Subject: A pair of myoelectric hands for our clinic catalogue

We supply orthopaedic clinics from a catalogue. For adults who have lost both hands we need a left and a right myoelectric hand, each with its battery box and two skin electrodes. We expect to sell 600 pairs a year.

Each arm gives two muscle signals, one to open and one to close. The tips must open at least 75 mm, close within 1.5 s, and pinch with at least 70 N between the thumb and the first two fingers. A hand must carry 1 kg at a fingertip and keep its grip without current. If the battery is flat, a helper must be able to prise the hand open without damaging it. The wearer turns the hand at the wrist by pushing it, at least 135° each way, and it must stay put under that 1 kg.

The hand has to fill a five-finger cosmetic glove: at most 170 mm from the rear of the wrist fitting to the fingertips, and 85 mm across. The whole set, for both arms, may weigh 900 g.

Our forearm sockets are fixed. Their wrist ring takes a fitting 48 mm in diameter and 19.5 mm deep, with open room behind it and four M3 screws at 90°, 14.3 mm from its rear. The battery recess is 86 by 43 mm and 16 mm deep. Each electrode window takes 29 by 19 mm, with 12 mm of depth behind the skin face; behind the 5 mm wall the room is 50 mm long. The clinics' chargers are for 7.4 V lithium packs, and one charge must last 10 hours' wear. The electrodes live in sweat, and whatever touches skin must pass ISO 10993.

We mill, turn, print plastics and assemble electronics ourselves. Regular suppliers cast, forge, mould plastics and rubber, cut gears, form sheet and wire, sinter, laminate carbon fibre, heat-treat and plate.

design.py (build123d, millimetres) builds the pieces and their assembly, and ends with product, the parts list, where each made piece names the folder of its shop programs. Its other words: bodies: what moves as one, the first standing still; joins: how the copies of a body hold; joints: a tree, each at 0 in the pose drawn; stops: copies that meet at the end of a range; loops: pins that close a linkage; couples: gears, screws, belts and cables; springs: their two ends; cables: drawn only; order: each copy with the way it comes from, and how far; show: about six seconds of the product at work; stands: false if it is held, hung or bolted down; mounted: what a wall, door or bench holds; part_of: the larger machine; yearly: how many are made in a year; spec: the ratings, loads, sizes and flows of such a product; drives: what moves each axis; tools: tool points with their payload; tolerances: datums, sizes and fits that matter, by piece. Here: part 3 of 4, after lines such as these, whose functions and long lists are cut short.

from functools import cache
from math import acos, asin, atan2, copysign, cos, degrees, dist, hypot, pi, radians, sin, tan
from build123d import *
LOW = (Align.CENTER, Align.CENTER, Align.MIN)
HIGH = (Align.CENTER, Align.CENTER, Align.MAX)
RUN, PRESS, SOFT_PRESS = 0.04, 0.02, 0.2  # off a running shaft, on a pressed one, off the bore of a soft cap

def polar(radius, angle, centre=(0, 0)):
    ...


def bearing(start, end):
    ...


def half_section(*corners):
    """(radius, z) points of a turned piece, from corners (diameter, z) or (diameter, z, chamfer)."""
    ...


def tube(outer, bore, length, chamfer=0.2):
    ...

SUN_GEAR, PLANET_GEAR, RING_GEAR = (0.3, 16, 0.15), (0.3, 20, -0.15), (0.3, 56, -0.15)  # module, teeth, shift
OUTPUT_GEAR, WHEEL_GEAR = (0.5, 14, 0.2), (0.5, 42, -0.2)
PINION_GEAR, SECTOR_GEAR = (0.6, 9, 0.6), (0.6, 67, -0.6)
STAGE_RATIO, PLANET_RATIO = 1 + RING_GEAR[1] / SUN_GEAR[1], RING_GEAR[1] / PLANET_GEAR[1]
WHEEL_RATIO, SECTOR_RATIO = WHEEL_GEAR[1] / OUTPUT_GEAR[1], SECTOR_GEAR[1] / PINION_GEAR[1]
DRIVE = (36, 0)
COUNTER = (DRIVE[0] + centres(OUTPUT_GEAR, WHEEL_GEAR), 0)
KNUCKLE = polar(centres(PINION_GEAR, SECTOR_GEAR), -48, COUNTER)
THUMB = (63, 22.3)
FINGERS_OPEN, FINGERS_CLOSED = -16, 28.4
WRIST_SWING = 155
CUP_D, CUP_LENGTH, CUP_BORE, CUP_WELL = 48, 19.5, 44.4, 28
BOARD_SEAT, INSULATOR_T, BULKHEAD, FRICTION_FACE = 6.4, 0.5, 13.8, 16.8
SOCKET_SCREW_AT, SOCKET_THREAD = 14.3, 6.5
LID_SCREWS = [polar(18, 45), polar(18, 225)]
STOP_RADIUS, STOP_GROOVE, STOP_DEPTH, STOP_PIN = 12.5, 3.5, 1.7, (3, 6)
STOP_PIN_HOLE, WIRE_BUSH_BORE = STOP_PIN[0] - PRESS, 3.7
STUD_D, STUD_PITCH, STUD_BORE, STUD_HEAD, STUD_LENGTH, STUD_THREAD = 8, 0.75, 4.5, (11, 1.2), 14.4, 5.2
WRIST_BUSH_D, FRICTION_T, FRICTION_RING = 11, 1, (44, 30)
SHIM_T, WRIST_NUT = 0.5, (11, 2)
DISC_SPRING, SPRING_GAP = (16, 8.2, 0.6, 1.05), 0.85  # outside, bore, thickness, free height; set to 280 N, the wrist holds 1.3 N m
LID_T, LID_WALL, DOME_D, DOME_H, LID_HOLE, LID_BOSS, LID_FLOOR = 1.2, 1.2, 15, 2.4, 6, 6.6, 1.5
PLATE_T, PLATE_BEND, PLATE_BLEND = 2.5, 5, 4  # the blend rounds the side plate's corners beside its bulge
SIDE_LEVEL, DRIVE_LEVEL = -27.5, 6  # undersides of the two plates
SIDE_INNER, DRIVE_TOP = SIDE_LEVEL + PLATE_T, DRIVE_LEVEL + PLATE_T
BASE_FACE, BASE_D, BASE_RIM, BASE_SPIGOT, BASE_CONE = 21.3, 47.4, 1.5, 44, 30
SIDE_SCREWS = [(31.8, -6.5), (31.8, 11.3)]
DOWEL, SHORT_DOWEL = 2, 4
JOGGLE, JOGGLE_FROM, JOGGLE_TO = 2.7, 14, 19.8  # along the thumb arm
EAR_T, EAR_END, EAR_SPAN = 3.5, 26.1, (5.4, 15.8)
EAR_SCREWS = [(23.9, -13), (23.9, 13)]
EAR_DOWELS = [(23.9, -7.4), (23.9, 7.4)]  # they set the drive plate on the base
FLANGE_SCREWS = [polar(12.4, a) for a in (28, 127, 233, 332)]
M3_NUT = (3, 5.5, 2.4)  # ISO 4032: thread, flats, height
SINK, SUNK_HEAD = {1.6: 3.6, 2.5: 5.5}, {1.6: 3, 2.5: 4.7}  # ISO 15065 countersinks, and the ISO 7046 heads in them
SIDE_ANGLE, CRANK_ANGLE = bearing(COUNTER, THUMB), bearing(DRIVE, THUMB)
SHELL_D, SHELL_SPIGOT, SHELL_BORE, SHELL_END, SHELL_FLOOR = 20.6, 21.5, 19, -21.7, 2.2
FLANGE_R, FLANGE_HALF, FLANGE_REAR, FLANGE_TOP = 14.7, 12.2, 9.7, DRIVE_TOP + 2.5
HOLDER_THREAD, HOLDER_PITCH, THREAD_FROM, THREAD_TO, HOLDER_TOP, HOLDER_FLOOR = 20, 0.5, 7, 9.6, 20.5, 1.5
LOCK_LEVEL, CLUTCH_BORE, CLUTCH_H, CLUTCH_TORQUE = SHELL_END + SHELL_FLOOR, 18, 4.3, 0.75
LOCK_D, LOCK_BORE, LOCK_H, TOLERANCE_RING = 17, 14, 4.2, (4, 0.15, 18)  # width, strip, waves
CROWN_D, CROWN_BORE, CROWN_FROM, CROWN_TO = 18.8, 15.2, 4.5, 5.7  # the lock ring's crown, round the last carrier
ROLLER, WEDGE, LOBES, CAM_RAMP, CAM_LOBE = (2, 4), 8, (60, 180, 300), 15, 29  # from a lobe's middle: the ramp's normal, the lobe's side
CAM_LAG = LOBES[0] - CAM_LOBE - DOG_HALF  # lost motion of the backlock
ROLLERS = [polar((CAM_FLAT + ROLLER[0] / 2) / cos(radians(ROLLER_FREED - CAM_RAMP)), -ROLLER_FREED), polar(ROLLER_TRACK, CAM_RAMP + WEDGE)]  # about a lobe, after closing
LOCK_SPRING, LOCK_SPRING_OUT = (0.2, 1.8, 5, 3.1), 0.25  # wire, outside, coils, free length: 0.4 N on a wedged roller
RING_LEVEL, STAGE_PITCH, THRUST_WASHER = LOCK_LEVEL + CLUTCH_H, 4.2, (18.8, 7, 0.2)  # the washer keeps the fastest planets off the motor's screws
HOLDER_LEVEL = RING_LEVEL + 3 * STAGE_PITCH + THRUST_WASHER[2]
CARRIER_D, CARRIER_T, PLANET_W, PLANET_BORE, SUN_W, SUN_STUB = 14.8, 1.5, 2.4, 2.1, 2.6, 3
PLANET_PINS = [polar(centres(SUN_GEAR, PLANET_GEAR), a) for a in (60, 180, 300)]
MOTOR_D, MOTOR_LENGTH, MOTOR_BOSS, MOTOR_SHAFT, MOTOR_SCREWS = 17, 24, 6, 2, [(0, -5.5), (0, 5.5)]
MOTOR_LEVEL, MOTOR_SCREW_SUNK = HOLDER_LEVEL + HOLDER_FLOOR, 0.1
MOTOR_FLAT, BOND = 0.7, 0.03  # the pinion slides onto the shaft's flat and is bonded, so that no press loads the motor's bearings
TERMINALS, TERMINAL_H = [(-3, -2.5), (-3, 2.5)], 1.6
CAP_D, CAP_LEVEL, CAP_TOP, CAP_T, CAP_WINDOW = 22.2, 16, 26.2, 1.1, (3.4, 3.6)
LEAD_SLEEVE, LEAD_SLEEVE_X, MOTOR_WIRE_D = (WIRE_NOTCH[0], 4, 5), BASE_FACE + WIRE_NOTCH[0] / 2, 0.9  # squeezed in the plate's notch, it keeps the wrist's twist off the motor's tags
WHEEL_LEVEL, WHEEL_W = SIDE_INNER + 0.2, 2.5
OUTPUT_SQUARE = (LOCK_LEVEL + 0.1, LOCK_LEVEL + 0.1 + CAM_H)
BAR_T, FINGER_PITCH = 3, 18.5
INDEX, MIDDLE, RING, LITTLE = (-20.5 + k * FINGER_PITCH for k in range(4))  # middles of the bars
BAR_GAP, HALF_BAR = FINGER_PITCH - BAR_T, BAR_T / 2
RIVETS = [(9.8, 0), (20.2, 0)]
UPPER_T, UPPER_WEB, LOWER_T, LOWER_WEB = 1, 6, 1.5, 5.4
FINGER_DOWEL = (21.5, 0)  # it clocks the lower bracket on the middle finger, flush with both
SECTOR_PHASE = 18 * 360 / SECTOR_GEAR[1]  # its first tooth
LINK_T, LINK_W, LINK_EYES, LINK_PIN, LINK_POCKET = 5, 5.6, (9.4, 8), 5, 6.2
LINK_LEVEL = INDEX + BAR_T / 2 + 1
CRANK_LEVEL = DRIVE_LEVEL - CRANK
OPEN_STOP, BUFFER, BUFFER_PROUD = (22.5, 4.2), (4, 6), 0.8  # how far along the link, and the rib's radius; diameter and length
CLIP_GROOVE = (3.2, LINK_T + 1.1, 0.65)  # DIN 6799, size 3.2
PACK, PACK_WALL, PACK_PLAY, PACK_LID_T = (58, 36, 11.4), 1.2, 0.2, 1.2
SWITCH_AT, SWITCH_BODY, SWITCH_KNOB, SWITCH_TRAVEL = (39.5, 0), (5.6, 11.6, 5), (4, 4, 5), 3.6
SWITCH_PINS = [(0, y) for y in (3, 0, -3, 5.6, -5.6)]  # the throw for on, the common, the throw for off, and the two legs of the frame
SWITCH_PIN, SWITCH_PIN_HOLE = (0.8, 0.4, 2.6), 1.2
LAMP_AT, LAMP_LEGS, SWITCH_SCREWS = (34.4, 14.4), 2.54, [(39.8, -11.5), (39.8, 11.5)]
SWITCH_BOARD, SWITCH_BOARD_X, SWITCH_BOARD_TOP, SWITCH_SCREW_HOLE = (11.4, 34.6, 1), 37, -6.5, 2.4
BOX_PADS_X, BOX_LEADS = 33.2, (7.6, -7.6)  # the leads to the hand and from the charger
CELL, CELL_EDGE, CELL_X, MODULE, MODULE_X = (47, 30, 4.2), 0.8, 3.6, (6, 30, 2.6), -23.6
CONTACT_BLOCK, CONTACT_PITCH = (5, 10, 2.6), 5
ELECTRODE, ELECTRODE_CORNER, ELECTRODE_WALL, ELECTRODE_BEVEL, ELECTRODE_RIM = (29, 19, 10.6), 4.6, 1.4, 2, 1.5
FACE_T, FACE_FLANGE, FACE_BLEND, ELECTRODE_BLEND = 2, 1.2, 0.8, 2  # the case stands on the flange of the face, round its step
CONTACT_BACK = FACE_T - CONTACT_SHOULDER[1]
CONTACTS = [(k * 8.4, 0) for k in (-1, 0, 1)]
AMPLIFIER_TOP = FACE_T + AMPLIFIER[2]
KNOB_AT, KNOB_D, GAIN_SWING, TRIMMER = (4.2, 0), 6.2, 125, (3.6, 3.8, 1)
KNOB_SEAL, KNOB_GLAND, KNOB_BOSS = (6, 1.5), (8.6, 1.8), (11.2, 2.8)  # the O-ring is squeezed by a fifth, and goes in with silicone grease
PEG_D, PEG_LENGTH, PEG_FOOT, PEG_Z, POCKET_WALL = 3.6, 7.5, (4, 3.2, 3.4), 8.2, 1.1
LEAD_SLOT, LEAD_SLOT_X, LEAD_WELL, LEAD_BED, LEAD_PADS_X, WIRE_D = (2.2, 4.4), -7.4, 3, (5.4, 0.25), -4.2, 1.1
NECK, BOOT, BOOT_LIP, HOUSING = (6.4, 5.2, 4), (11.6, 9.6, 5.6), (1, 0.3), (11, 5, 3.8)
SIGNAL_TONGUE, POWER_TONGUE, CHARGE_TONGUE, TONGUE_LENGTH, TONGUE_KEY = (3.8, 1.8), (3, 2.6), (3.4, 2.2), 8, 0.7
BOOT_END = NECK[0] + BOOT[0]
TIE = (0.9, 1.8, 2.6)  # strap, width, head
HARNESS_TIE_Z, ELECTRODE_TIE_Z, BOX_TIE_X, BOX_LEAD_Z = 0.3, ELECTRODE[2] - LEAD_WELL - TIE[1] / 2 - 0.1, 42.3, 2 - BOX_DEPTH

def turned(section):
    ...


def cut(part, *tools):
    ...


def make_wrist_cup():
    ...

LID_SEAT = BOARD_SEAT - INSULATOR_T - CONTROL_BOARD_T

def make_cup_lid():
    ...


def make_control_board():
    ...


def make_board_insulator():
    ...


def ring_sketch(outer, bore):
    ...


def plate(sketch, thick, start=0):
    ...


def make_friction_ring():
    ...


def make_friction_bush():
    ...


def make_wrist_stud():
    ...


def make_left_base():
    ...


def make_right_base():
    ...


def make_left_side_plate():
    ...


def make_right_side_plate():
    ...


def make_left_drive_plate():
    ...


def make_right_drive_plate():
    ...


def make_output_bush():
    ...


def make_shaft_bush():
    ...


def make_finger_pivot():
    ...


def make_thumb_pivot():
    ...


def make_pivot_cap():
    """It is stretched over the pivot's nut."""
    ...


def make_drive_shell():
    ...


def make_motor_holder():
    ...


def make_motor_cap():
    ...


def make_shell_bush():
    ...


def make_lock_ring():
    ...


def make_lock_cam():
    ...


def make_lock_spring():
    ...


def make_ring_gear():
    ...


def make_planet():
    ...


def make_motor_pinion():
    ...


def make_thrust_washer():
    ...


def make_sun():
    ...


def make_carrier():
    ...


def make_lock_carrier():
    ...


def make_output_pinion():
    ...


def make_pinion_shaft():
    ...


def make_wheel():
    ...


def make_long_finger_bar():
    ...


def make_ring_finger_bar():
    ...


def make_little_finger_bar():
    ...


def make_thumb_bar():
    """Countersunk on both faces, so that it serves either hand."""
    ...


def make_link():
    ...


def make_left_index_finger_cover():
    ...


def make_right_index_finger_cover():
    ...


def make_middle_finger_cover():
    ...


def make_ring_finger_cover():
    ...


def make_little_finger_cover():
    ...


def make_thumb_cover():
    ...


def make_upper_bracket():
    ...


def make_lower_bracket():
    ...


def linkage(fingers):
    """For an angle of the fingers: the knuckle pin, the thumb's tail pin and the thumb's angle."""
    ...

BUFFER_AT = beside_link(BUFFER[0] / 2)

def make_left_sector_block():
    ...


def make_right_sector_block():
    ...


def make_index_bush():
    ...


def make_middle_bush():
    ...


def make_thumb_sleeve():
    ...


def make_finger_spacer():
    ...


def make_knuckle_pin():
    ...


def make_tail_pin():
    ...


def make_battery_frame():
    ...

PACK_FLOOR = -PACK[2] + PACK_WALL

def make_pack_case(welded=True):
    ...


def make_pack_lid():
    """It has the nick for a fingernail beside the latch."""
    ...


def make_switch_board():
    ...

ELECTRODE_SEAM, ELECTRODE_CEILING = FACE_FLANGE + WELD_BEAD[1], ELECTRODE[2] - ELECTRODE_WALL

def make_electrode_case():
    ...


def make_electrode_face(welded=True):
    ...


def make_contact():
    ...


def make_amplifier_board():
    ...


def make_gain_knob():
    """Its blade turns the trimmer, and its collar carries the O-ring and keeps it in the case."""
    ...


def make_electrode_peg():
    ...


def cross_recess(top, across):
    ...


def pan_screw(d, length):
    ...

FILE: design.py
def sunk_screw(d, length):
    head = SUNK_HEAD[d]
    return cut(turned(half_section((0, -length), (d, -length, 0.12 * d), (d, (d - SINK[d]) / 2), (head, (head - SINK[d]) / 2), (head, 0), (0, 0))), cross_recess(0, 0.6 * head))


def nut(d, flats, high, dome=0):
    corner = flats / cos(radians(30))
    with BuildPart() as part:
        with BuildSketch():
            RegularPolygon(flats / 2, 6, major_radius=False)
        extrude(amount=high)
        add(turned(half_section((0, 0), (flats, 0), (corner + 0.2, 0.3), (corner + 0.2, high - 0.3), (flats, high), (0, high))), mode=Mode.INTERSECT)
        if dome:
            radius = flats / 2 - 0.15
            with BuildSketch(Plane.XZ):
                with BuildLine():
                    Polyline((0, dome), (0, high), (radius, high), (radius, dome - radius))
                    RadiusArc((radius, dome - radius), (0, dome), -radius)
                make_face()
            revolve(axis=Axis.Z)
        Cylinder(d / 2, 0.6 * dome or high, align=LOW, mode=Mode.SUBTRACT)
    return part.part


def rivet(grip):
    with BuildPart() as part:
        with BuildSketch(Plane.XZ):
            with BuildLine():
                Polyline((1.75, 0), (1, 0), (1, -grip), (1.75, -grip))
                RadiusArc((1.75, -grip), (0, -grip - 1.2), 1.9)
                Line((0, -grip - 1.2), (0, 1.2))
                RadiusArc((0, 1.2), (1.75, 0), 1.9)
            make_face()
        revolve(axis=Axis.Z)
    return part.part


def disc_spring():
    outer, bore, thick, free = DISC_SPRING
    return turned(half_section((bore, 0), (outer, free - thick), (outer, free), (bore, thick)))


def tolerance_ring():
    """A slit strip that lies against the shell's bore; its waves press on the lock ring."""
    width, strip, waves = TOLERANCE_RING
    back, crest = CLUTCH_BORE / 2 - strip / 2, LOCK_D / 2 - PRESS
    with BuildPart() as ring:
        with BuildSketch():
            Circle(CLUTCH_BORE / 2)
            Circle(CLUTCH_BORE / 2 - strip, mode=Mode.SUBTRACT)
            Rectangle(CLUTCH_BORE, 0.4, align=(Align.MIN, Align.CENTER), mode=Mode.SUBTRACT)
        extrude(amount=width)
        with BuildSketch(Plane.XY.offset(0.5)), PolarLocations((back + crest) / 2, waves, 180 / waves):
            Trapezoid(1.6, back - crest, 45, rotation=90)
        extrude(amount=width - 1)
    return ring.part


def o_ring(bore, cord):
    with BuildPart() as ring:
        Torus((bore + cord) / 2, cord / 2)
    return ring.part


def lead_sealant():
    with BuildPart() as plug:
        with BuildSketch():
            RectangleRounded(*LEAD_SLOT, 0.6)
            SlotOverall(3 * WIRE_D, WIRE_D, rotation=90, mode=Mode.SUBTRACT)
        extrude(amount=LEAD_WELL - LEAD_BED[1])
    return plug.part


def lead_sleeve():
    """Drawn as it is squeezed, round both wires."""
    thick, wide, length = LEAD_SLEEVE
    with BuildPart() as sleeve:
        with BuildSketch():
            SlotOverall(wide, thick, rotation=90)
            SlotOverall(2 * MOTOR_WIRE_D + 0.2, MOTOR_WIRE_D, rotation=90, mode=Mode.SUBTRACT)
        extrude(amount=length / 2, both=True)
    return sleeve.part


def wire_sleeve():
    """Its front end is flared into the chamfer of the stud."""
    outer, neck, top = STUD_BORE + 2 * PRESS, STUD_LENGTH - 0.55, STUD_LENGTH - 0.1
    return turned(half_section((WIRE_BUSH_BORE, 0), (outer, 0, 0.1), (outer, neck), (outer + 0.9, top), (WIRE_BUSH_BORE + 0.9, top), (WIRE_BUSH_BORE, neck)))


def cable_tie(across, thick):
    """Drawn tight round a lead that runs along z, and cut off at its head."""
    strap, width, head = TIE
    with BuildPart() as tie:
        with BuildSketch():
            RectangleRounded(across + 2 * strap, thick + 2 * strap, strap + WIRE_D / 2)
            RectangleRounded(across, thick, WIRE_D / 2, mode=Mode.SUBTRACT)
        extrude(amount=width / 2, both=True)
        with Locations((0, thick / 2 + strap / 2 + head / 2)):
            Box(head, head, width)
    return tie.part


def e_clip():
    with BuildPart() as clip:
        with BuildSketch():
            Circle(3.5)
            Circle(CLIP_GROOVE[0] / 2, mode=Mode.SUBTRACT)
            Polygon((0, -1.35), (4, -1.35), (4, 1.35), (0, 1.35), align=None, mode=Mode.SUBTRACT)
        extrude(amount=0.6)
    return clip.part

def motor():
    with BuildPart() as can:
        add(turned(half_section((MOTOR_SHAFT + 0.1, -1), (MOTOR_BOSS, -1), (MOTOR_BOSS, 0), (MOTOR_D, 0, 0.3), (MOTOR_D, MOTOR_LENGTH, 0.3), (0, MOTOR_LENGTH),
                                (0, MOTOR_LENGTH - 1.5), (MOTOR_SHAFT + 0.1, MOTOR_LENGTH - 1.5), (MOTOR_SHAFT + 0.1, MOTOR_LENGTH - 2.9),
                                (14.1, MOTOR_LENGTH - 2.9), (14.1, 2.9), (MOTOR_SHAFT + 0.1, 2.9))))
        with Locations(*MOTOR_SCREWS):
            Cylinder(0.8, 2.2, align=LOW, mode=Mode.SUBTRACT)
        with Locations(*[(*spot, MOTOR_LENGTH) for spot in TERMINALS]):
            Box(0.4, 1.4, TERMINAL_H, align=LOW)
    return can.part


PINION_LEVEL = RING_LEVEL + 2 * STAGE_PITCH + CARRIER_T + 0.1


def rotor():
    shaft, end = MOTOR_SHAFT, PINION_LEVEL - MOTOR_LEVEL
    with BuildPart() as part:
        add(turned(half_section((0, end), (shaft, end, 0.2), (shaft, 3), (13.7, 3), (13.7, MOTOR_LENGTH - 3), (shaft, MOTOR_LENGTH - 3),
                                (shaft, MOTOR_LENGTH - 1.6), (0, MOTOR_LENGTH - 1.6))))
        with Locations((MOTOR_FLAT + shaft / 2, 0, end)):
            Box(shaft, shaft, PLANET_W, align=LOW, mode=Mode.SUBTRACT)
    return part.part


def block(size, corner=0.3):
    with BuildPart() as part:
        with BuildSketch():
            RectangleRounded(*size[:2], corner)
        extrude(amount=size[2])
    return part.part


def pouch_cell():
    with BuildPart() as part:
        add(block(CELL, 1))
        fillet(part.edges().filter_by(Plane.XY), CELL_EDGE)
    return part.part


def contact_block():
    """Its top lies flush with the floor of the bay; the plungers press on the pack's pads."""
    with BuildPart() as part:
        Box(*CONTACT_BLOCK, align=HIGH)
        with Locations(*[(0, k * CONTACT_PITCH / 2) for k in (-1, 1)]):
            Cylinder(0.7, PACK_WALL, align=LOW)
    return part.part


SLIDER = (SWITCH_KNOB[0] + 0.6, SWITCH_KNOB[1] + 2, 2)


def switch_body():
    with BuildPart() as body:
        Box(*SWITCH_BODY, align=LOW)
        with Locations(*SWITCH_PINS):
            Box(*SWITCH_PIN, align=HIGH)
        with Locations((0, 0, SWITCH_BODY[2] - 0.5)):
            Box(SLIDER[0] + 0.1, SLIDER[1] + SWITCH_TRAVEL, SLIDER[2] + 0.1, align=HIGH, mode=Mode.SUBTRACT)
            Box(SWITCH_KNOB[0] + 0.1, SWITCH_KNOB[1] + SWITCH_TRAVEL + 0.2, 1, align=LOW, mode=Mode.SUBTRACT)
    return body.part


def switch_slider():
    with BuildPart() as slider:
        with Locations((0, 0, SWITCH_BODY[2] - 0.55)):
            Box(*SLIDER, align=HIGH)
            Box(*SWITCH_KNOB[:2], SWITCH_KNOB[2] + 0.55, align=LOW)
    return slider.part


LAMP_LEVEL = -4


def lamp():
    with BuildPart() as part:
        add(turned(half_section((0, 0), (3.8, 0), (3.8, 1), (3, 1), (3, 5.16), (0, 5.16))))
        fillet(part.edges().group_by(Axis.Z)[-1], 1.45)
        with Locations((-LAMP_LEGS / 2, 0), (LAMP_LEGS / 2, 0)):
            Box(0.5, 0.5, 4, align=HIGH)
    return part.part


def trimmer():
    return cut(block(TRIMMER), turned(tube(1.3, 0, TRIMMER[2], 0.05)))


def trimmer_rotor():
    top = TRIMMER[2]
    disc = turned(half_section((0, 0.1), (1.24, 0.1), (1.24, top), (3, top), (3, top + 0.8), (0, top + 0.8)))
    return cut(disc, Pos(0, 0, top + 0.2) * block((2.3, 0.95, 1), 0.05))


def tongue_sketch(width, thick):
    with BuildSketch() as tongue:
        Rectangle(width, thick)
        chamfer(tongue.vertices().group_by(Axis.Y)[-1], TONGUE_KEY)
    return tongue.sketch


def inline_plug(socket, wide, tongue):
    """A moulded boot along +x that ends in a lip, with the plug's tongue or the socket's housing."""
    lip, rise = BOOT_LIP
    key = tongue_sketch(*(size - PRESS * socket for size in tongue))
    with BuildPart() as plug:
        with BuildSketch(Plane.YZ):
            RectangleRounded(*NECK[1:], 1.4)
        extrude(amount=NECK[0])
        for x, width, high in ((NECK[0], wide - 2, BOOT[2] - 0.8), (BOOT_END - lip, wide - 2 * rise, BOOT[2] - 2 * rise)):
            with BuildSketch(Plane.YZ.offset(x)):
                RectangleRounded(width, high, 1.7)
        loft()
        with BuildSketch(Plane.YZ.offset(BOOT_END)):
            RectangleRounded(wide, BOOT[2], 2)
        extrude(amount=-lip)
        with BuildSketch(Plane.YZ.offset(BOOT_END)):
            if socket:
                RectangleRounded(*HOUSING[1:], 0.4)
            add(key, mode=Mode.SUBTRACT if socket else Mode.ADD)
        extrude(amount=HOUSING[0] if socket else TONGUE_LENGTH)
    return plug.part


def marker_sleeve():
    with BuildPart() as sleeve:
        with BuildSketch(Plane.YZ):
            RectangleRounded(BOOT[1] - 0.6, HOUSING[2] + 1, 1.6)
            RectangleRounded(*HOUSING[1:], 0.4, mode=Mode.SUBTRACT)
        extrude(amount=HOUSING[0] / 2 - 0.1, both=True)
    return sleeve.part


# ================================================================ where things lie
def lying(x, y, z, heading, pitch=0, roll=0):
    return Pos(x, y, z) * Rot(0, 0, heading) * Rot(0, pitch, 0) * Rot(roll, 0, 0)


def meshing(gear, mate, mate_angle, toward_gear):
    """The angle at which a gear's teeth fall between those of its mate."""
    return toward_gear + 180 + (180 - mate[1] * (mate_angle - toward_gear)) / gear[1]


class Hand:
    """One hand with its accessories. side is 1 for the left hand and -1 for the right."""

    def __init__(self, name, side, place, wrist, fingers, screws_proud, box, electrodes, couplings, charge_plug):
        self.name, self.side, self.wrist, self.fingers, self.screws_proud = name, side, wrist, fingers, screws_proud
        self.number = (side + 1) // 2
        self.frame = place * Rot(90, 0, 0)
        self.base = self.frame * Rot(0, 90, 0)
        self.cup = self.base * Rot(0, 0, -wrist)
        self.board = self.cup * Pos(0, 0, BOARD_SEAT - INSULATOR_T) * Rot(180, 0, 0)
        self.box, self.electrodes, self.couplings, self.charge_plug = box, electrodes, couplings, charge_plug
        self.pin, self.tail, self.thumb = linkage(fingers)
        self.counter = meshing(PINION_GEAR, SECTOR_GEAR, fingers + SECTOR_PHASE, bearing(KNUCKLE, COUNTER)) % 360
        self.output = meshing(OUTPUT_GEAR, WHEEL_GEAR, self.counter, 180) % (360 / OUTPUT_GEAR[1])
        self.carriers = [(self.output + CAM_LAG) * STAGE_RATIO**k for k in range(3)]

    def flat(self, spot, level, angle=0):
        """For bars and handed pieces."""
        return self.frame * Pos(*spot, self.side * level) * Rot(0, 0, angle)

    def up(self, spot, level, angle=0):
        """The piece's +z points to the little finger."""
        return self.flat(spot, level, angle) * Rot(90 - 90 * self.side, 0, 0)

    def down(self, spot, level, angle=0):
        return self.up(spot, level, angle) * Rot(180, 0, 0)

    def on_fingers(self, spot):
        return polar(hypot(*spot), bearing((0, 0), spot) + self.fingers, KNUCKLE)

    def planet_spots(self, stage):
        return [polar(hypot(*p), bearing((0, 0), p) + self.carriers[stage], DRIVE) for p in PLANET_PINS]

    def on_lobe(self, lobe, spot):
        return polar(hypot(*spot), bearing((0, 0), spot) + self.output + lobe, DRIVE)

    def lock_springs(self):
        """Each starts on the trailing roller, a little outside the line of centres."""
        pairs = [[self.on_lobe(lobe, spot) for spot in ROLLERS] for lobe in LOBES]
        return [self.flat(a, OUTPUT_SQUARE[0] + ROLLER[1] / 2, bearing(a, b)) * Pos(ROLLER[0] / 2, -LOCK_SPRING_OUT) * Rot(0, 90, 0) for a, b in pairs]

    def sun_angle(self, stage):
        return STAGE_RATIO * self.carriers[stage] + 180 / SUN_GEAR[1]

    def planet_angle(self, stage, spot):
        return (1 - PLANET_RATIO) * (self.carriers[stage] + bearing((0, 0), spot) % 360)

    def point(self, spot, level):
        return [round(v, 4) for v in self.flat(spot, level).position]

    def way(self, x, y, across):
        return [round(v, 6) for v in self.flat((x, y), across).position - self.frame.position]


RIGHT = Hand("right", -1, lying(-89.7, -73.4, 26.9, 3.5, 0, 1), 0, 19, 0.5,
             box=lying(-163.5, -15, 21.2, -91, -7, 9),
             electrodes=[lying(-125, -5, 15.2, 168.5, 9, 195), lying(-140, -90, 9.5, 182.5, 0, 90)],
             couplings=[lying(-123.5, -44.5, 2.8, -97), lying(-152, -70.5, 5.6, 26, -8), lying(-95, 39.4, 2.8, 58)],
             charge_plug=lying(-145, -16, 2.8, -98))
LEFT = Hand("left", 1, lying(45.7, 41, 28.3, -174.6, 0.5, -12.4), -25, 28, 2,
            box=lying(88, 60.7, 22, -17.3, 6, -10),
            electrodes=[lying(132, 92, 7.1, -14, -6, 40), lying(141.5, 33, 9.6, -103, -5, 12)],
            couplings=[lying(151.3, 22.3, 2.8, 30), lying(135.6, 27.6, 2.8, 32), lying(93, 38.5, 2.8, -25)],
            charge_plug=lying(96, 2, 2.8, -48))
HANDS = (RIGHT, LEFT)
ELECTRODES = [place for hand in HANDS for place in hand.electrodes]
COUPLINGS = [place for hand in HANDS for place in hand.couplings[:2]]  # a hand's third coupling is the battery's
PLUG_END = Pos(-BOOT_END - HOUSING[0] / 2, 0)
SOCKET_END = Rot(0, 0, 180) * PLUG_END
STAGES = [RING_LEVEL + k * STAGE_PITCH for k in range(3)]  # the output stage first
SHIM_AT = BULKHEAD - FRICTION_T - SHIM_T
NUT_AT = SHIM_AT - SPRING_GAP - WRIST_NUT[1]
PIVOT_ENDS = [(KNUCKLE, SIDE_LEVEL), (THUMB, SIDE_LEVEL + JOGGLE)]

if __name__ == "__main__":
    wrist_cup, cup_lid, control_board, wrist_stud = make_wrist_cup(), make_cup_lid(), make_control_board(), make_wrist_stud()
    friction_ring, friction_bush, output_bush, shell_bush = make_friction_ring(), make_friction_bush(), make_output_bush(), make_shell_bush()
    finger_pivot, thumb_pivot, pivot_cap, insulator = make_finger_pivot(), make_thumb_pivot(), make_pivot_cap(), make_board_insulator()
    drive_shell, motor_holder, motor_cap = make_drive_shell(), make_motor_holder(), make_motor_cap()
    lock_ring, lock_cam, lock_carrier, carrier = make_lock_ring(), make_lock_cam(), make_lock_carrier(), make_carrier()
    ring_gear, planet, sun, motor_pinion = make_ring_gear(), make_planet(), make_sun(), make_motor_pinion()
    output_pinion, pinion_shaft, wheel = make_output_pinion(), make_pinion_shaft(), make_wheel()
    long_bar, ring_bar, little_bar, thumb_bar = make_long_finger_bar(), make_ring_finger_bar(), make_little_finger_bar(), make_thumb_bar()
    middle_cover, ring_cover, little_cover, thumb_cover = make_middle_finger_cover(), make_ring_finger_cover(), make_little_finger_cover(), make_thumb_cover()
    upper_bracket, lower_bracket, link, finger_spacer = make_upper_bracket(), make_lower_bracket(), make_link(), make_finger_spacer()
    index_bush, middle_bush, thumb_sleeve, knuckle_pin, tail_pin = make_index_bush(), make_middle_bush(), make_thumb_sleeve(), make_knuckle_pin(), make_tail_pin()
    battery_frame, pack_case, pack_lid, switch_board = make_battery_frame(), make_pack_case(), make_pack_lid(), make_switch_board()
    electrode_case, electrode_face, contact = make_electrode_case(), make_electrode_face(), make_contact()
    amplifier_board, gain_knob, electrode_peg = make_amplifier_board(), make_gain_knob(), make_electrode_peg()
    socket_screw, lid_screw, ear_screw, tie_screw, board_screw = pan_screw(3, 6), pan_screw(2, 6), pan_screw(2.5, 6), pan_screw(2.5, 25), pan_screw(2.2, 6.5)
    side_screw, pivot_screw, flange_screw, motor_screw = sunk_screw(2.5, 5), sunk_screw(2.5, 6), sunk_screw(1.6, 5), sunk_screw(1.6, 3)
    wrist_nut, tie_nut, m3_nut, dome_nut = nut(STUD_D, *WRIST_NUT), nut(2.5, 5, 2), nut(*M3_NUT), nut(*M3_NUT, 6)
    shim, spring = plate(ring_sketch(DISC_SPRING[0], STUD_D + 0.1), SHIM_T), disc_spring()
    stop_pin, dowel, roller = turned(tube(STOP_PIN[0], 0, STOP_PIN[1], 0.3)), turned(tube(DOWEL, 0, SHORT_DOWEL)), turned(tube(ROLLER[0], 0, ROLLER[1]))
    finger_dowel, ear_dowel = turned(tube(DOWEL, 0, SHORT_DOWEL)), turned(tube(DOWEL, 0, EAR_T + PLATE_T))
    buffer, motor_sleeve = turned(tube(BUFFER[0], 0, BUFFER[1])), lead_sleeve()
    lock_spring, clutch, thrust_washer, knob_seal, sealant = make_lock_spring(), tolerance_ring(), make_thrust_washer(), o_ring(*KNOB_SEAL), lead_sealant()
    shaft_bush, clip, short_rivet, long_rivet = make_shaft_bush(), e_clip(), rivet(BAR_T + UPPER_T), rivet(BAR_T + UPPER_T + LOWER_T)
    motor_can, motor_rotor, cell, module, contacts = motor(), rotor(), pouch_cell(), block(MODULE), contact_block()
    switch, slider, led, trimmer_body, wiper = switch_body(), switch_slider(), lamp(), trimmer(), trimmer_rotor()
    signal_plug, signal_socket, sleeve = inline_plug(False, BOOT[1], SIGNAL_TONGUE), inline_plug(True, BOOT[1], SIGNAL_TONGUE), marker_sleeve()
    power_plug, power_socket = inline_plug(False, BOOT[1] - 1, POWER_TONGUE), inline_plug(True, BOOT[1] - 1, POWER_TONGUE)
    charging_plug = inline_plug(False, BOOT[1] - 1, CHARGE_TONGUE)
    wire_bush, harness_tie = wire_sleeve(), cable_tie(3 * WIRE_D + 0.4, 3 * WIRE_D + 0.7)
    electrode_tie, battery_tie = cable_tie(3 * WIRE_D, WIRE_D + 0.1), cable_tie(2 * WIRE_D, WIRE_D + 0.1)
    FLIP = Rot(180, 0, 0)

    assembly = Compound(children=[
        *[h.cup * wrist_cup for h in HANDS],  # Wrist cup
        *[h.cup * cup_lid for h in HANDS],  # Cup lid
        *[h.board * control_board for h in HANDS],  # Control board
        *[h.board * Pos(0, 0, -INSULATOR_T) * insulator for h in HANDS],  # Board insulator
        *[h.cup * Pos(*s, LID_SEAT - LID_FLOOR) * FLIP * lid_screw for h in HANDS for s in LID_SCREWS],  # Lid screw
        *[h.cup * Rot(0, 0, a) * Pos(CUP_D / 2 + h.screws_proud, 0, SOCKET_SCREW_AT) * Rot(0, 90, 0) * socket_screw for h in HANDS for a in range(0, 360, 90)],  # Socket screw
        *[h.cup * Pos(0, 0, FRICTION_FACE) * friction_ring for h in HANDS],  # Friction ring
        *[h.cup * Pos(0, 0, BULKHEAD) * friction_bush for h in HANDS],  # Friction bush
        RIGHT.base * Pos(0, 0, BASE_FACE) * make_right_base(),  # Right base-1
        LEFT.base * Pos(0, 0, BASE_FACE) * make_left_base(),  # Left base-1
        *[h.base * Pos(0, 0, BASE_FACE) * wrist_stud for h in HANDS],  # Wrist stud
        *[h.base * Pos(0, 0, BASE_FACE - STUD_LENGTH) * wire_bush for h in HANDS],  # Wire bush
        *[h.base * Pos(0, -STOP_RADIUS, BASE_FACE - STOP_PIN[1]) * stop_pin for h in HANDS],  # Stop pin
        *[h.base * Pos(0, 0, SHIM_AT) * shim for h in HANDS],  # Wrist shim
        *[h.base * Pos(0, 0, SHIM_AT - SPRING_GAP) * spring for h in HANDS],  # Disc spring
        *[h.base * Pos(0, 0, NUT_AT - k * WRIST_NUT[1]) * wrist_nut for h in HANDS for k in (0, 1)],  # Wrist nut
        RIGHT.flat(COUNTER, SIDE_LEVEL, SIDE_ANGLE) * make_right_side_plate(),  # Right side plate-1
        LEFT.flat(COUNTER, SIDE_LEVEL, SIDE_ANGLE) * make_left_side_plate(),  # Left side plate-1
        RIGHT.flat(DRIVE, DRIVE_LEVEL, CRANK_ANGLE) * make_right_drive_plate(),  # Right drive plate-1
        LEFT.flat(DRIVE, DRIVE_LEVEL, CRANK_ANGLE) * make_left_drive_plate(),  # Left drive plate-1
        *[h.down(s, SIDE_LEVEL) * side_screw for h in HANDS for s in SIDE_SCREWS],  # Side screw with thread lock
        *[h.up(s, DRIVE_TOP + EAR_T) * ear_screw for h in HANDS for s in EAR_SCREWS],  # Ear screw with thread lock
        *[h.up(s, DRIVE_LEVEL) * ear_dowel for h in HANDS for s in EAR_DOWELS],  # Drive plate dowel
        *[h.up((LEAD_SLEEVE_X, 0), DRIVE_LEVEL + PLATE_T / 2) * motor_sleeve for h in HANDS],  # Motor lead sleeve
        *[h.up(COUNTER, level) * shaft_bush for h in HANDS for level in (DRIVE_LEVEL, SIDE_LEVEL)],  # Shaft bush
        *[h.up(DRIVE, SIDE_LEVEL) * output_bush for h in HANDS],  # Output bush
        *[h.up(KNUCKLE, DRIVE_LEVEL) * finger_pivot for h in HANDS],  # Finger pivot
        *[h.up(THUMB, CRANK_LEVEL) * thumb_pivot for h in HANDS],  # Thumb pivot
        *[h.up(s, level + PLATE_T) * pivot_screw for h in HANDS for s, level in ((KNUCKLE, DRIVE_LEVEL), (THUMB, CRANK_LEVEL))],  # Pivot screw with thread lock
        *[h.down(*end) * m3_nut for h in HANDS for end in PIVOT_ENDS],  # Pivot nut
        *[h.down(*end) * pivot_cap for h in HANDS for end in PIVOT_ENDS],  # Pivot cap
        *[h.up(DRIVE, 0) * drive_shell for h in HANDS],  # Drive shell
        *[h.up(DRIVE, FLANGE_TOP) * Pos(*s) * flange_screw for h in HANDS for s in FLANGE_SCREWS],  # Flange screw with thread lock
        *[h.up(DRIVE, SHELL_END) * shell_bush for h in HANDS],  # Shell bush
        *[h.up(DRIVE, LOCK_LEVEL) * clutch for h in HANDS],  # Tolerance ring
        *[h.up(DRIVE, LOCK_LEVEL) * lock_ring for h in HANDS],  # Lock ring
        *[h.up(DRIVE, LOCK_LEVEL + CROWN_TO) * ring_gear for h in HANDS],  # Ring gear
        *[h.up(DRIVE, HOLDER_LEVEL - THRUST_WASHER[2]) * thrust_washer for h in HANDS],  # Thrust washer
        *[h.up(DRIVE, 0) * motor_holder for h in HANDS],  # Motor holder
        *[h.up(DRIVE, MOTOR_LEVEL) * motor_can for h in HANDS],  # Motor
        *[h.up(DRIVE, MOTOR_LEVEL, h.sun_angle(2)) * motor_rotor for h in HANDS],  # Motor rotor
        *[h.down(DRIVE, HOLDER_LEVEL + MOTOR_SCREW_SUNK) * Pos(*s) * motor_screw for h in HANDS for s in MOTOR_SCREWS],  # Motor screw with thread lock
        *[h.up(DRIVE, CAP_LEVEL) * motor_cap for h in HANDS],  # Motor cap
        *[h.up(DRIVE, PINION_LEVEL, h.sun_angle(2)) * motor_pinion for h in HANDS],  # Motor pinion
        *[h.up(DRIVE, STAGES[0], h.carriers[0]) * lock_carrier for h in HANDS],  # Lock carrier
        *[h.up(DRIVE, STAGES[k], h.carriers[k]) * carrier for h in HANDS for k in (1, 2)],  # Carrier
        *[h.up(DRIVE, STAGES[k], h.sun_angle(k - 1)) * sun for h in HANDS for k in (1, 2)],  # Sun
        *[h.up(s, STAGES[k]) * dowel for h in HANDS for k in range(3) for s in h.planet_spots(k)],  # Planet pin
        *[h.up(s, STAGES[k] + CARRIER_T + 0.1, h.planet_angle(k, p)) * planet for h in HANDS for k in range(3) for s, p in zip(h.planet_spots(k), PLANET_PINS)],  # Planet
        *[h.up(DRIVE, OUTPUT_SQUARE[0], h.output) * lock_cam for h in HANDS],  # Lock cam
        *[h.up(h.on_lobe(a, s), OUTPUT_SQUARE[0]) * roller for h in HANDS for a in LOBES for s in ROLLERS],  # Lock roller
        *[place * lock_spring for h in HANDS for place in h.lock_springs()],  # Lock spring
        *[h.up(DRIVE, 0, h.output) * output_pinion for h in HANDS],  # Output pinion
        *[h.up(COUNTER, 0, h.counter) * pinion_shaft for h in HANDS],  # Pinion shaft
        *[h.up(COUNTER, WHEEL_LEVEL, h.counter) * wheel for h in HANDS],  # Wheel
        RIGHT.flat(KNUCKLE, INDEX + HALF_BAR, RIGHT.fingers) * make_right_sector_block(),  # Right sector block-1
        LEFT.flat(KNUCKLE, INDEX + HALF_BAR, LEFT.fingers) * make_left_sector_block(),  # Left sector block-1
        *[h.up(h.on_fingers(BUFFER_AT), INDEX + HALF_BAR) * buffer for h in HANDS],  # Buffer
        *[h.flat(KNUCKLE, level, h.fingers) * long_bar for h in HANDS for level in (INDEX, MIDDLE)],  # Long finger bar
        *[h.flat(KNUCKLE, RING, h.fingers) * ring_bar for h in HANDS],  # Ring finger bar
        *[h.flat(KNUCKLE, LITTLE, h.fingers) * little_bar for h in HANDS],  # Little finger bar
        RIGHT.flat(KNUCKLE, INDEX, RIGHT.fingers) * make_right_index_finger_cover(),  # Right index finger cover-1
        LEFT.flat(KNUCKLE, INDEX, LEFT.fingers) * make_left_index_finger_cover(),  # Left index finger cover-1
        *[h.flat(KNUCKLE, MIDDLE, h.fingers) * middle_cover for h in HANDS],  # Middle finger cover
        *[h.flat(KNUCKLE, RING, h.fingers) * ring_cover for h in HANDS],  # Ring finger cover
        *[h.flat(KNUCKLE, LITTLE, h.fingers) * little_cover for h in HANDS],  # Little finger cover
        *[h.up(KNUCKLE, INDEX - HALF_BAR) * index_bush for h in HANDS],  # Index bush
        *[h.down(KNUCKLE, MIDDLE + HALF_BAR) * middle_bush for h in HANDS],  # Middle bush
        *[h.up(h.pin, INDEX + HALF_BAR) * knuckle_pin for h in HANDS],  # Knuckle pin
        *[h.down(h.pin, INDEX - HALF_BAR) * dome_nut for h in HANDS],  # Dome nut
        *[h.up(h.pin, MIDDLE + HALF_BAR + LOWER_T, h.fingers + 30) * m3_nut for h in HANDS],  # Knuckle nut
        *[h.down(h.on_fingers(FINGER_DOWEL), MIDDLE + HALF_BAR + LOWER_T) * finger_dowel for h in HANDS],  # Finger dowel
        *[h.up(KNUCKLE, MIDDLE + HALF_BAR, h.fingers + 180) * lower_bracket for h in HANDS],  # Lower bracket
        *[h.up(KNUCKLE, RING + HALF_BAR, h.fingers + 180) * upper_bracket for h in HANDS],  # Upper bracket
        *[h.up(h.on_fingers(s), RING + HALF_BAR + UPPER_T) * long_rivet for h in HANDS for s in RIVETS],  # Ring finger rivet
        *[h.up(h.on_fingers(s), LITTLE + HALF_BAR) * short_rivet for h in HANDS for s in RIVETS],  # Little finger rivet
        *[h.up(KNUCKLE, RING + HALF_BAR) * finger_spacer for h in HANDS],  # Finger spacer
        *[h.up(KNUCKLE, LITTLE + HALF_BAR) * tie_screw for h in HANDS],  # Tie screw
        *[h.down(KNUCKLE, RING - HALF_BAR, h.fingers + 30) * tie_nut for h in HANDS],  # Tie nut
        *[h.flat(THUMB, INDEX, h.thumb) * thumb_bar for h in HANDS],  # Thumb bar
        *[h.flat(THUMB, INDEX, h.thumb) * thumb_cover for h in HANDS],  # Thumb cover
        *[h.down(THUMB, INDEX + HALF_BAR) * thumb_sleeve for h in HANDS],  # Thumb sleeve
        *[h.up(h.tail, INDEX + HALF_BAR) * tail_pin for h in HANDS],  # Tail pin
        *[h.up(h.tail, INDEX + HALF_BAR + CLIP_GROOVE[1] + 0.02) * clip for h in HANDS],  # Link clip
        *[h.flat(h.tail, LINK_LEVEL + LINK_T / 2, bearing(h.tail, h.pin)) * link for h in HANDS],  # Link
        *[h.box * battery_frame for h in HANDS],  # Battery frame
        *[h.box * pack_case for h in HANDS],  # Pack case
        *[h.box * pack_lid for h in HANDS],  # Pack lid
        *[h.box * Pos(CELL_X, 0, PACK_FLOOR + k * CELL[2]) * cell for h in HANDS for k in (0, 1)],  # Cell
        *[h.box * Pos(MODULE_X, 0, PACK_FLOOR) * module for h in HANDS],  # Protection module
        *[h.box * Pos(MODULE_X, 0, -PACK[2]) * contacts for h in HANDS],  # Battery contacts
        *[h.box * Pos(SWITCH_BOARD_X, 0, SWITCH_BOARD_TOP - SWITCH_BOARD[2]) * switch_board for h in HANDS],  # Switch board
        *[h.box * Pos(*s, SWITCH_BOARD_TOP - SWITCH_BOARD[2]) * FLIP * board_screw for h in HANDS for s in SWITCH_SCREWS],  # Board screw
        *[h.box * Pos(*SWITCH_AT, SWITCH_BOARD_TOP) * switch for h in HANDS],  # Power switch
        *[h.box * Pos(*SWITCH_AT, SWITCH_BOARD_TOP) * Pos(0, -SWITCH_TRAVEL / 2) * slider for h in HANDS],  # Switch slider
        *[h.box * Pos(*LAMP_AT, LAMP_LEVEL) * led for h in HANDS],  # Lamp
        *[e * electrode_case for e in ELECTRODES],  # Electrode case
        *[e * electrode_face for e in ELECTRODES],  # Electrode face
        *[e * Pos(*s, CONTACT_BACK) * contact for e in ELECTRODES for s in CONTACTS],  # Electrode contact
        *[e * Pos(0, 0, FACE_T) * amplifier_board for e in ELECTRODES],  # Amplifier board
        *[e * Pos(*KNOB_AT, AMPLIFIER_TOP) * trimmer_body for e in ELECTRODES],  # Gain trimmer
        *[e * Pos(*KNOB_AT, AMPLIFIER_TOP) * Rot(0, 0, 45) * wiper for e in ELECTRODES],  # Trimmer rotor
        *[e * Pos(*KNOB_AT) * Rot(0, 0, 45) * gain_knob for e in ELECTRODES],  # Gain knob
        *[e * Pos(*KNOB_AT, ELECTRODE_CEILING - KNOB_GLAND[1] / 2) * knob_seal for e in ELECTRODES],  # Knob seal
        *[e * Pos(LEAD_SLOT_X, 0, ELECTRODE[2] - LEAD_WELL) * sealant for e in ELECTRODES],  # Lead sealant
        *[e * Rot(0, 0, a) * Pos(ELECTRODE[0] / 2, 0, PEG_Z) * electrode_peg for e in ELECTRODES for a in (0, 180)],  # Electrode peg
        *[c * PLUG_END * signal_plug for c in COUPLINGS],  # Electrode plug
        *[c * SOCKET_END * signal_socket for c in COUPLINGS],  # Electrode socket
        *[c * sleeve for c in RIGHT.couplings[:2]],  # Marker sleeve
        *[h.couplings[2] * PLUG_END * power_plug for h in HANDS],  # Power plug
        *[h.couplings[2] * SOCKET_END * power_socket for h in HANDS],  # Power socket
        *[h.charge_plug * charging_plug for h in HANDS],  # Charging plug
        *[h.cup * Pos(0, 0, HARNESS_TIE_Z) * harness_tie for h in HANDS],  # Harness tie
        *[e * Pos(LEAD_SLOT_X, 0, ELECTRODE_TIE_Z) * Rot(0, 0, -90) * electrode_tie for e in ELECTRODES],  # Electrode lead tie
        *[h.box * Pos(BOX_TIE_X, y, BOX_LEAD_Z) * Rot(0, 90, 90) * battery_tie for h in HANDS for y in BOX_LEADS],  # Battery lead tie
    ])


# ================================================================ the product
ALUMINIUM, STEEL, GEAR_STEEL, STAINLESS = "aluminium 6061-T6", "alloy steel 42CrMo4", "case-hardening steel 16MnCr5", "stainless steel 304"
SMOKE, TAN, SAND = "#77736a translucent plastic", "#c48f70 plastic", "#c0966a plastic"
SIDE_SCREW, EAR_SCREW, PIVOT_SCREW, FLANGE_SCREW, MOTOR_SCREW = (f"{n} screw with thread lock" for n in ("Side", "Ear", "Pivot", "Flange", "Motor"))


def thread(male, d, pitch, start, end):
    return {"male": male, "d": d, "pitch": pitch, "from": list(start), "to": list(end)}


def made(material, finish, *names, **more):
    return {name: {"folder": name.lower().replace(" ", "_"), "material": material, "finish": finish, **more} for name in names}


def bought(name, finish, material, grams, **more):
    return {"bought": name, "finish": finish, "material": material, "grams": grams, **more}


def countersunk(d, pitch, length):
    return bought(f"countersunk screw ISO 7046 M{d}x{length}, cross recess", "stainless steel", STAINLESS, round(d * d * length / 130, 2),
                  threads=[thread(True, d, pitch, (0, 0, (d - SINK[d]) / 2), (0, 0, -length))])


MOTOR_NAME = "coreless DC motor 17 x 24, graphite brushes, 7.4 V, 1.8 ohm, 13500 rpm, 3.2 mNm rated, 8.4 mNm at 1.8 A, with shaft flat and suppression capacitor"
SWITCH_NAME, TRIMMER_NAME = "slide switch SPDT 3 A 30 V, pins at 3 mm, with two frame legs", "trimmer potentiometer 3 mm, 100k"
PIECES = {
    **made(ALUMINIUM, "aluminium", "Wrist cup", "Right base", "Left base"),
    **made(ALUMINIUM, "aluminium", "Drive shell", threads=[thread(False, HOLDER_THREAD, HOLDER_PITCH, (0, 0, FLANGE_TOP), (0, 0, THREAD_FROM))]),
    **made(ALUMINIUM, "aluminium", "Motor holder", threads=[thread(True, HOLDER_THREAD, HOLDER_PITCH, (0, 0, THREAD_FROM), (0, 0, THREAD_TO))]),
    **made(ALUMINIUM, "aluminium", "Right side plate", "Left side plate", "Right drive plate", "Left drive plate"),  # formed in temper T4, then aged
    **made("aluminium 7075-T6", "aluminium", "Long finger bar", "Ring finger bar", "Little finger bar", "Thumb bar"),
    **made("stainless steel 420", "stainless steel", "Upper bracket", "Lower bracket"),
    **made("stainless steel 303", "stainless steel", "Wrist stud", "Finger pivot", "Thumb pivot", "Finger spacer"),
    **made(STEEL, "nickel", "Knuckle pin"),
    **made(STAINLESS, "stainless steel", "Tail pin", set=True),
    **made("stainless steel 316", "stainless steel", "Electrode contact"),
    **made(STEEL, "steel", "Ring gear", "Sun", "Planet", "Motor pinion", "Lock carrier"),
    **made("steel C45", "steel", "Carrier"),
    **made("steel C45", "blackened steel", "Link"),
    **made("bearing steel 100Cr6", "steel", "Lock ring", "Lock cam"),
    **made(GEAR_STEEL, "blackened steel", "Output pinion", "Pinion shaft", "Wheel", "Right sector block", "Left sector block"),
    **made("phosphor bronze", "bronze", "Output bush", "Shell bush"),
    **made("phosphor bronze", "nickel", "Index bush"),
    **made("phosphor bronze", "blackened steel", "Middle bush", "Shaft bush"),  # darkened bronze
    **made("brass C360", "brass", "Thumb sleeve"),
    **made("acetal (POM)", "black plastic", "Friction ring", "Friction bush"),
    **made("PC", "black plastic", "Board insulator"),
    **made("PVC", SMOKE, "Right index finger cover", "Left index finger cover", "Middle finger cover", "Ring finger cover", "Little finger cover", "Thumb cover"),
    **made("PP", "#a9a8a4 plastic", "Motor cap"),
    **made("ABS", "#cfd0cd plastic", "Cup lid"),
    **made("PC-ABS", TAN, "Battery frame"),
    **made("ABS", SAND, "Pack lid", "Electrode case", "Gain knob"),

    **made("ABS", SAND, "Pack case", "Electrode face", set=True),
    **made("rubber EPDM", "#77797a rubber", "Pivot cap"),
    **made("rubber EPDM", "black rubber", "Electrode peg"),
    **made("spring steel", "steel", "Lock spring", "Thrust washer"),
    **made("FR4", "green", "Control board", "Switch board", "Amplifier board"),
    "Socket screw": {"bought": "ISO7045 M3x6", "finish": "stainless steel"},
    "Lid screw": {"bought": "ISO7045 M2x6", "finish": "stainless steel"},
    EAR_SCREW: {"bought": "ISO7045 M2.5x6", "finish": "stainless steel"},
    "Tie screw": {"bought": "ISO7045 M2.5x25", "finish": "stainless steel"},
    "Board screw": {"bought": "TAPPING 2.2x6.5"},
    SIDE_SCREW: countersunk(2.5, 0.45, 5), PIVOT_SCREW: countersunk(2.5, 0.45, 6),
    FLANGE_SCREW: countersunk(1.6, 0.35, 5), MOTOR_SCREW: countersunk(1.6, 0.35, 3),
    "Tie nut": {"bought": "ISO4032 M2.5", "finish": "stainless steel"},
    **dict.fromkeys(["Knuckle nut", "Pivot nut"], {"bought": "ISO4032 M3", "finish": "stainless steel"}),
    "Dome nut": {"bought": "DIN1587 M3", "finish": "chrome"},
    "Wrist nut": bought("flat hexagon nut M8x0.75, 11 x 2", "nickel", "brass C360", 0.9, threads=[thread(False, STUD_D, STUD_PITCH, (0, 0, 0), (0, 0, WRIST_NUT[1]))]),
    "Wrist shim": bought("shim washer DIN 988 8x16x0.5", "steel", "spring steel", 0.6),
    "Wire bush": bought("insulating sleeve 4.5 x 3.7, cut to length and flared", "white plastic", "PTFE", 0.15),
    "Disc spring": bought("disc spring DIN 2093 B 16, 16 x 8.2 x 0.6", "blackened steel", "spring steel", 0.7, flexible=True),
    "Stop pin": {"bought": "ISO2338 3x6"}, "Planet pin": {"bought": "ISO2338 2x4"}, "Finger dowel": {"bought": "ISO2338 2x4"},
    "Drive plate dowel": {"bought": "ISO2338 2x6"},
    "Buffer": bought("polyurethane round cord 4 mm, 92 Shore A, cut to 6", "black rubber", "TPU", 0.09),
    "Motor lead sleeve": bought("silicone sleeve 1.5 x 3.5, cut to 5", "black rubber", "silicone", 0.05),
    "Lock roller": bought("bearing roller 2 x 4, hardened and ground", "steel", "bearing steel 100Cr6", 0.1),
    "Tolerance ring": bought(f"tolerance ring 17 x 18 x 4, torque limiter, slips at {CLUTCH_TORQUE} N m", "stainless steel", "stainless spring steel 301", 0.3, flexible=True),
    "Knob seal": {"bought": "ORING 6x1.5", "material": "rubber EPDM"},
    "Lead sealant": bought("polyurethane potting resin, poured", "black rubber", "TPU", 0.02),
    "Link clip": {"bought": "DIN6799 3.2"},
    "Ring finger rivet": {"bought": "RIVET 2x5.5", "finish": "copper"}, "Little finger rivet": {"bought": "RIVET 2x4", "finish": "copper"},
    "Motor": bought(MOTOR_NAME, "nickel", "steel DC01", 21, threads=[thread(False, 1.6, 0.35, (*s, 0), (*s, 2.2)) for s in MOTOR_SCREWS]),
    "Motor rotor": bought(MOTOR_NAME, "copper", "copper", 6),
    "Cell": bought("lithium polymer cell 423047, 3.7 V 0.65 Ah, 5 C", "aluminium", "lithium cell", 12.5),
    "Protection module": bought("protection module for two cells in series, 7.4 V 3 A, with thermistor and contact pads", "green plastic", "FR4", 1),
    "Battery contacts": bought("two-pin spring contact block 3 A", "black plastic", "PBT-GF30", 0.4),
    "Power switch": bought(SWITCH_NAME, "steel", "steel DC01", 0.8), "Switch slider": bought(SWITCH_NAME, "black plastic", "PA6", 0.2),
    "Lamp": {"bought": "LED 3", "finish": "#1d3a1c plastic"},
    "Gain trimmer": bought(TRIMMER_NAME, "white plastic", "ceramic", 0.04), "Trimmer rotor": bought(TRIMMER_NAME, "steel", STAINLESS, 0.02),
    "Electrode plug": bought("keyed in-line plug, 3 pins, with moulded boot", "white plastic", "PVC", 0.8),
    "Electrode socket": bought("keyed in-line socket, 3 pins, with moulded boot", "white plastic", "PVC", 0.8),
    **dict.fromkeys(["Harness tie", "Electrode lead tie", "Battery lead tie"], bought("miniature cable tie, 1.8 wide", "white plastic", "PA6", 0.05)),
    "Marker sleeve": bought("heat-shrink marker sleeve", "white plastic", "PVC", 0.1),
    "Power plug": bought("keyed in-line plug, 2 pins 3 A, with moulded boot", "white plastic", "PVC", 0.7),
    "Charging plug": bought("keyed in-line plug, 2 shrouded contacts 3 A, with moulded boot", "white plastic", "PVC", 0.7),
    "Power socket": bought("keyed in-line socket, 2 pins 3 A, with moulded boot", "white plastic", "PVC", 0.7),
}
PER_HAND = {"Lid screw": 2, "Socket screw": 4, "Wrist nut": 2, SIDE_SCREW: 2, EAR_SCREW: 2, "Shaft bush": 2, PIVOT_SCREW: 2, "Pivot nut": 2, "Pivot cap": 2, FLANGE_SCREW: 4,
            MOTOR_SCREW: 2, "Carrier": 2, "Sun": 2, "Planet pin": 9, "Planet": 9, "Lock roller": 6, "Lock spring": 3, "Long finger bar": 2, "Ring finger rivet": 2,
            "Drive plate dowel": 2, "Knob seal": 2, "Lead sealant": 2,
            "Little finger rivet": 2, "Cell": 2, "Board screw": 2, "Electrode contact": 6, "Electrode peg": 4,
            **dict.fromkeys(["Electrode case", "Electrode face", "Amplifier board", "Gain trimmer", "Trimmer rotor", "Gain knob", "Electrode plug", "Electrode socket",
                             "Electrode lead tie", "Battery lead tie"], 2)}


def copies(h, *pieces):
    """The names of one hand's copies of these pieces."""
    names = []
    for piece in pieces:
        count = PER_HAND.get(piece, 1)
        names += [f"{piece}-{h.number * count + k + 1}" for k in range(count)] if piece in PIECES else [f"{h.name.title()} {piece}-1"]
    return names


def one(h, piece, k=0):
    return copies(h, piece)[k]


def spot_on(place, *point):
    return [round(v, 4) for v in (place * Pos(*point)).position]


def way_on(place, *way):
    return [round(v, 6) for v in (place * Pos(*way)).position - place.position]


def bodies(h):
    pins, planets = copies(h, "Planet pin"), copies(h, "Planet")
    found = {
        "palm": copies(h, "base", "side plate", "drive plate", "Wrist stud", "Wire bush", "Stop pin", "Wrist shim", "Disc spring", "Wrist nut", SIDE_SCREW, EAR_SCREW, "Shaft bush",
                       "Output bush", "Finger pivot", "Thumb pivot", PIVOT_SCREW, "Pivot nut", "Pivot cap", "Drive shell", FLANGE_SCREW, "Shell bush", "Tolerance ring",
                       "Thrust washer", "Motor holder", "Motor", MOTOR_SCREW, "Motor cap", "Drive plate dowel", "Motor lead sleeve"),
        "slip clutch": copies(h, "Lock ring", "Ring gear"),
        "fingers": copies(h, "sector block", "Long finger bar", "Ring finger bar", "Little finger bar", "index finger cover", "Middle finger cover", "Ring finger cover",
                          "Little finger cover", "Index bush", "Middle bush", "Knuckle pin", "Dome nut", "Knuckle nut", "Lower bracket", "Upper bracket",
                          "Ring finger rivet", "Little finger rivet", "Finger spacer", "Tie screw", "Tie nut", "Finger dowel", "Buffer"),
        "thumb": copies(h, "Thumb bar", "Thumb cover", "Thumb sleeve", "Tail pin", "Link clip"),
        "link": copies(h, "Link"),
        "pinion shaft": copies(h, "Pinion shaft", "Wheel"),
        "carrier 0": copies(h, "Output pinion", "Lock cam", "Lock roller", "Lock spring", "Lock carrier") + pins[:3],
        **{f"carrier {k}": [one(h, "Carrier", k - 1), one(h, "Sun", k - 1), *pins[3 * k:3 * k + 3]] for k in (1, 2)},
        "rotor": copies(h, "Motor rotor", "Motor pinion"),
        **{f"planet {k}": [planet] for k, planet in enumerate(planets)},
        "switch": copies(h, "Switch slider"),
        **{f"gain {k}": [one(h, "Gain knob", k), one(h, "Trimmer rotor", k)] for k in (0, 1)}}
    return {f"{h.name} {body}": names for body, names in found.items()}


def joints(h):
    def hinge(name, on, spot, level, moves=None, **more):
        return {"name": f"{h.name} {name}", "type": "hinge", "on": f"{h.name} {on}", "moves": f"{h.name} {moves or name}", "at": h.point(spot, level), "axis": h.way(0, 0, h.side), **more}

    return [
        {"name": f"{h.name} wrist", "type": "hinge", "on": "socket", "moves": f"{h.name} palm", "at": h.point((FRICTION_FACE, 0), 0), "axis": h.way(1, 0, 0),
         "range": [-WRIST_SWING - h.wrist, WRIST_SWING - h.wrist], "holds_by": [one(h, "Friction ring"), one(h, "base")], "lifted": True},
        hinge("grip", "palm", KNUCKLE, MIDDLE, "fingers", range=[FINGERS_OPEN - h.fingers, FINGERS_CLOSED - h.fingers]),
        hinge("thumb", "palm", THUMB, INDEX),
        hinge("link", "thumb", h.tail, LINK_LEVEL + LINK_T / 2),
        hinge("pinion shaft", "palm", COUNTER, 0),
        hinge("slip clutch", "palm", DRIVE, LOCK_LEVEL + LOCK_H / 2, holds_by=copies(h, "Tolerance ring", "Lock ring")),
        # The stages' ratios count from the ring gear: when the clutch slips, carriers and rotor turn with it
        *[hinge(f"carrier {k}", "slip clutch", DRIVE, STAGES[k]) for k in range(3)],
        hinge("rotor", "slip clutch", DRIVE, MOTOR_LEVEL),
        *[hinge(f"planet {3 * k + i}", f"carrier {k}", spot, STAGES[k] + CARRIER_T + 1) for k in range(3) for i, spot in enumerate(h.planet_spots(k))],
        {"name": f"{h.name} switch", "type": "slide", "on": "socket", "moves": f"{h.name} switch", "at": spot_on(h.box, *SWITCH_AT, 0), "axis": way_on(h.box, 0, 1, 0),
         "range": [0, SWITCH_TRAVEL], "holds_by": copies(h, "Switch slider", "Power switch")},
        *[{"name": f"{h.name} gain {k}", "type": "hinge", "on": "socket", "moves": f"{h.name} gain {k}", "at": spot_on(e, *KNOB_AT, AMPLIFIER_TOP), "axis": way_on(e, 0, 0, 1),
           "range": [-GAIN_SWING, GAIN_SWING], "holds_by": [one(h, "Trimmer rotor", k), one(h, "Gain trimmer", k)]} for k, e in enumerate(h.electrodes)]]


def couples(h):
    def couple(follows, drive, ratio, *between, **more):
        return {"follows": f"{h.name} {follows}", "drive": f"{h.name} {drive}", "ratio": ratio, "between": list(between), **more}

    suns = copies(h, "Sun", "Motor pinion")
    return [couple("pinion shaft", "grip", -SECTOR_RATIO, *copies(h, "Pinion shaft", "sector block")),
            couple("carrier 0", "pinion shaft", -WHEEL_RATIO, *copies(h, "Output pinion", "Wheel")),
            *[couple(name, f"carrier {k}", STAGE_RATIO, suns[k], one(h, "Planet", 3 * k), planet=True) for k, name in enumerate(("carrier 1", "carrier 2", "rotor"))],
            *[couple(f"planet {k}", f"carrier {k // 3}", -PLANET_RATIO, one(h, "Planet", k), one(h, "Ring gear"), planet=True) for k in range(9)]]


def joins(h):
    def pairs(how, first, second):
        a, b = copies(h, first), copies(h, second)
        count = max(len(a), len(b))
        return [[a[k * len(a) // count], b[k * len(b) // count], how] for k in range(count)]

    index_bar, middle_bar = copies(h, "Long finger bar")
    carriers = copies(h, "Lock carrier", "Carrier")
    listed = [("press", "Wrist stud", "base"), ("press", "Wire bush", "Wrist stud"), ("press", "Stop pin", "base"), ("press", "Output bush", "side plate"), ("press", "Shell bush", "Drive shell"),
              ("press", "Drive plate dowel", "base"), ("press", "Tolerance ring", "Drive shell"), ("press", "Pivot cap", "Pivot nut"), ("press", "Buffer", "sector block"),
              ("glue", "Motor lead sleeve", "drive plate"), ("snap", "Motor cap", "Motor holder"), ("glue", "Motor pinion", "Motor rotor"),
              ("press", "Sun", "Carrier"), ("press", "Knuckle pin", "sector block"), ("press", "Index bush", "sector block"), ("press", "Middle bush", "sector block"),
              ("press", "Thumb sleeve", "Thumb bar"), ("stake", "Tail pin", "Thumb bar"), ("glue", "Thumb cover", "Thumb bar"),
              ("glue", "Ring finger cover", "Ring finger bar"), ("glue", "Little finger cover", "Little finger bar"),
              ("snap", "Pack case", "Battery frame"), ("weld", "Pack lid", "Pack case"), ("glue", "Protection module", "Pack case"), ("glue", "Battery contacts", "Battery frame"),
              ("solder", "Power switch", "Switch board"), ("solder", "Lamp", "Switch board"),
              ("weld", "Electrode face", "Electrode case"), ("glue", "Electrode contact", "Electrode face"), ("solder", "Electrode contact", "Amplifier board"),
              ("glue", "Amplifier board", "Electrode face"), ("glue", "Lead sealant", "Electrode case"),
              ("solder", "Gain trimmer", "Amplifier board"), ("glue", "Electrode peg", "Electrode case"), ("press", "Electrode plug", "Electrode socket"),
              ("press", "Power plug", "Power socket")]
    return [*[join for row in listed for join in pairs(*row)],
            *[[pin, carriers[k // 3], "press"] for k, pin in enumerate(copies(h, "Planet pin"))],
            *[[a, b, "press"] for a, b in zip(copies(h, "Shaft bush", "Index bush", "Middle bush"), copies(h, "drive plate", "side plate", "Long finger bar"))],
            [one(h, "index finger cover"), index_bar, "glue"], [one(h, "Middle finger cover"), middle_bar, "glue"], [one(h, "Finger dowel"), middle_bar, "press"],
            [one(h, "Wrist nut", 1), one(h, "Wrist stud"), "glue"], [*copies(h, "Motor holder", "Drive shell"), "glue"], [*copies(h, "Tie nut", "Tie screw"), "glue"],
            *[[nut, one(h, "Knuckle pin"), "glue"] for nut in copies(h, "Dome nut", "Knuckle nut")],
            *[[nut, pivot, "glue"] for nut, pivot in zip(copies(h, "Pivot nut"), copies(h, "Finger pivot", "Thumb pivot"))],
            [one(h, "Cell"), one(h, "Pack case"), "glue"], [*copies(h, "Cell"), "glue"]]
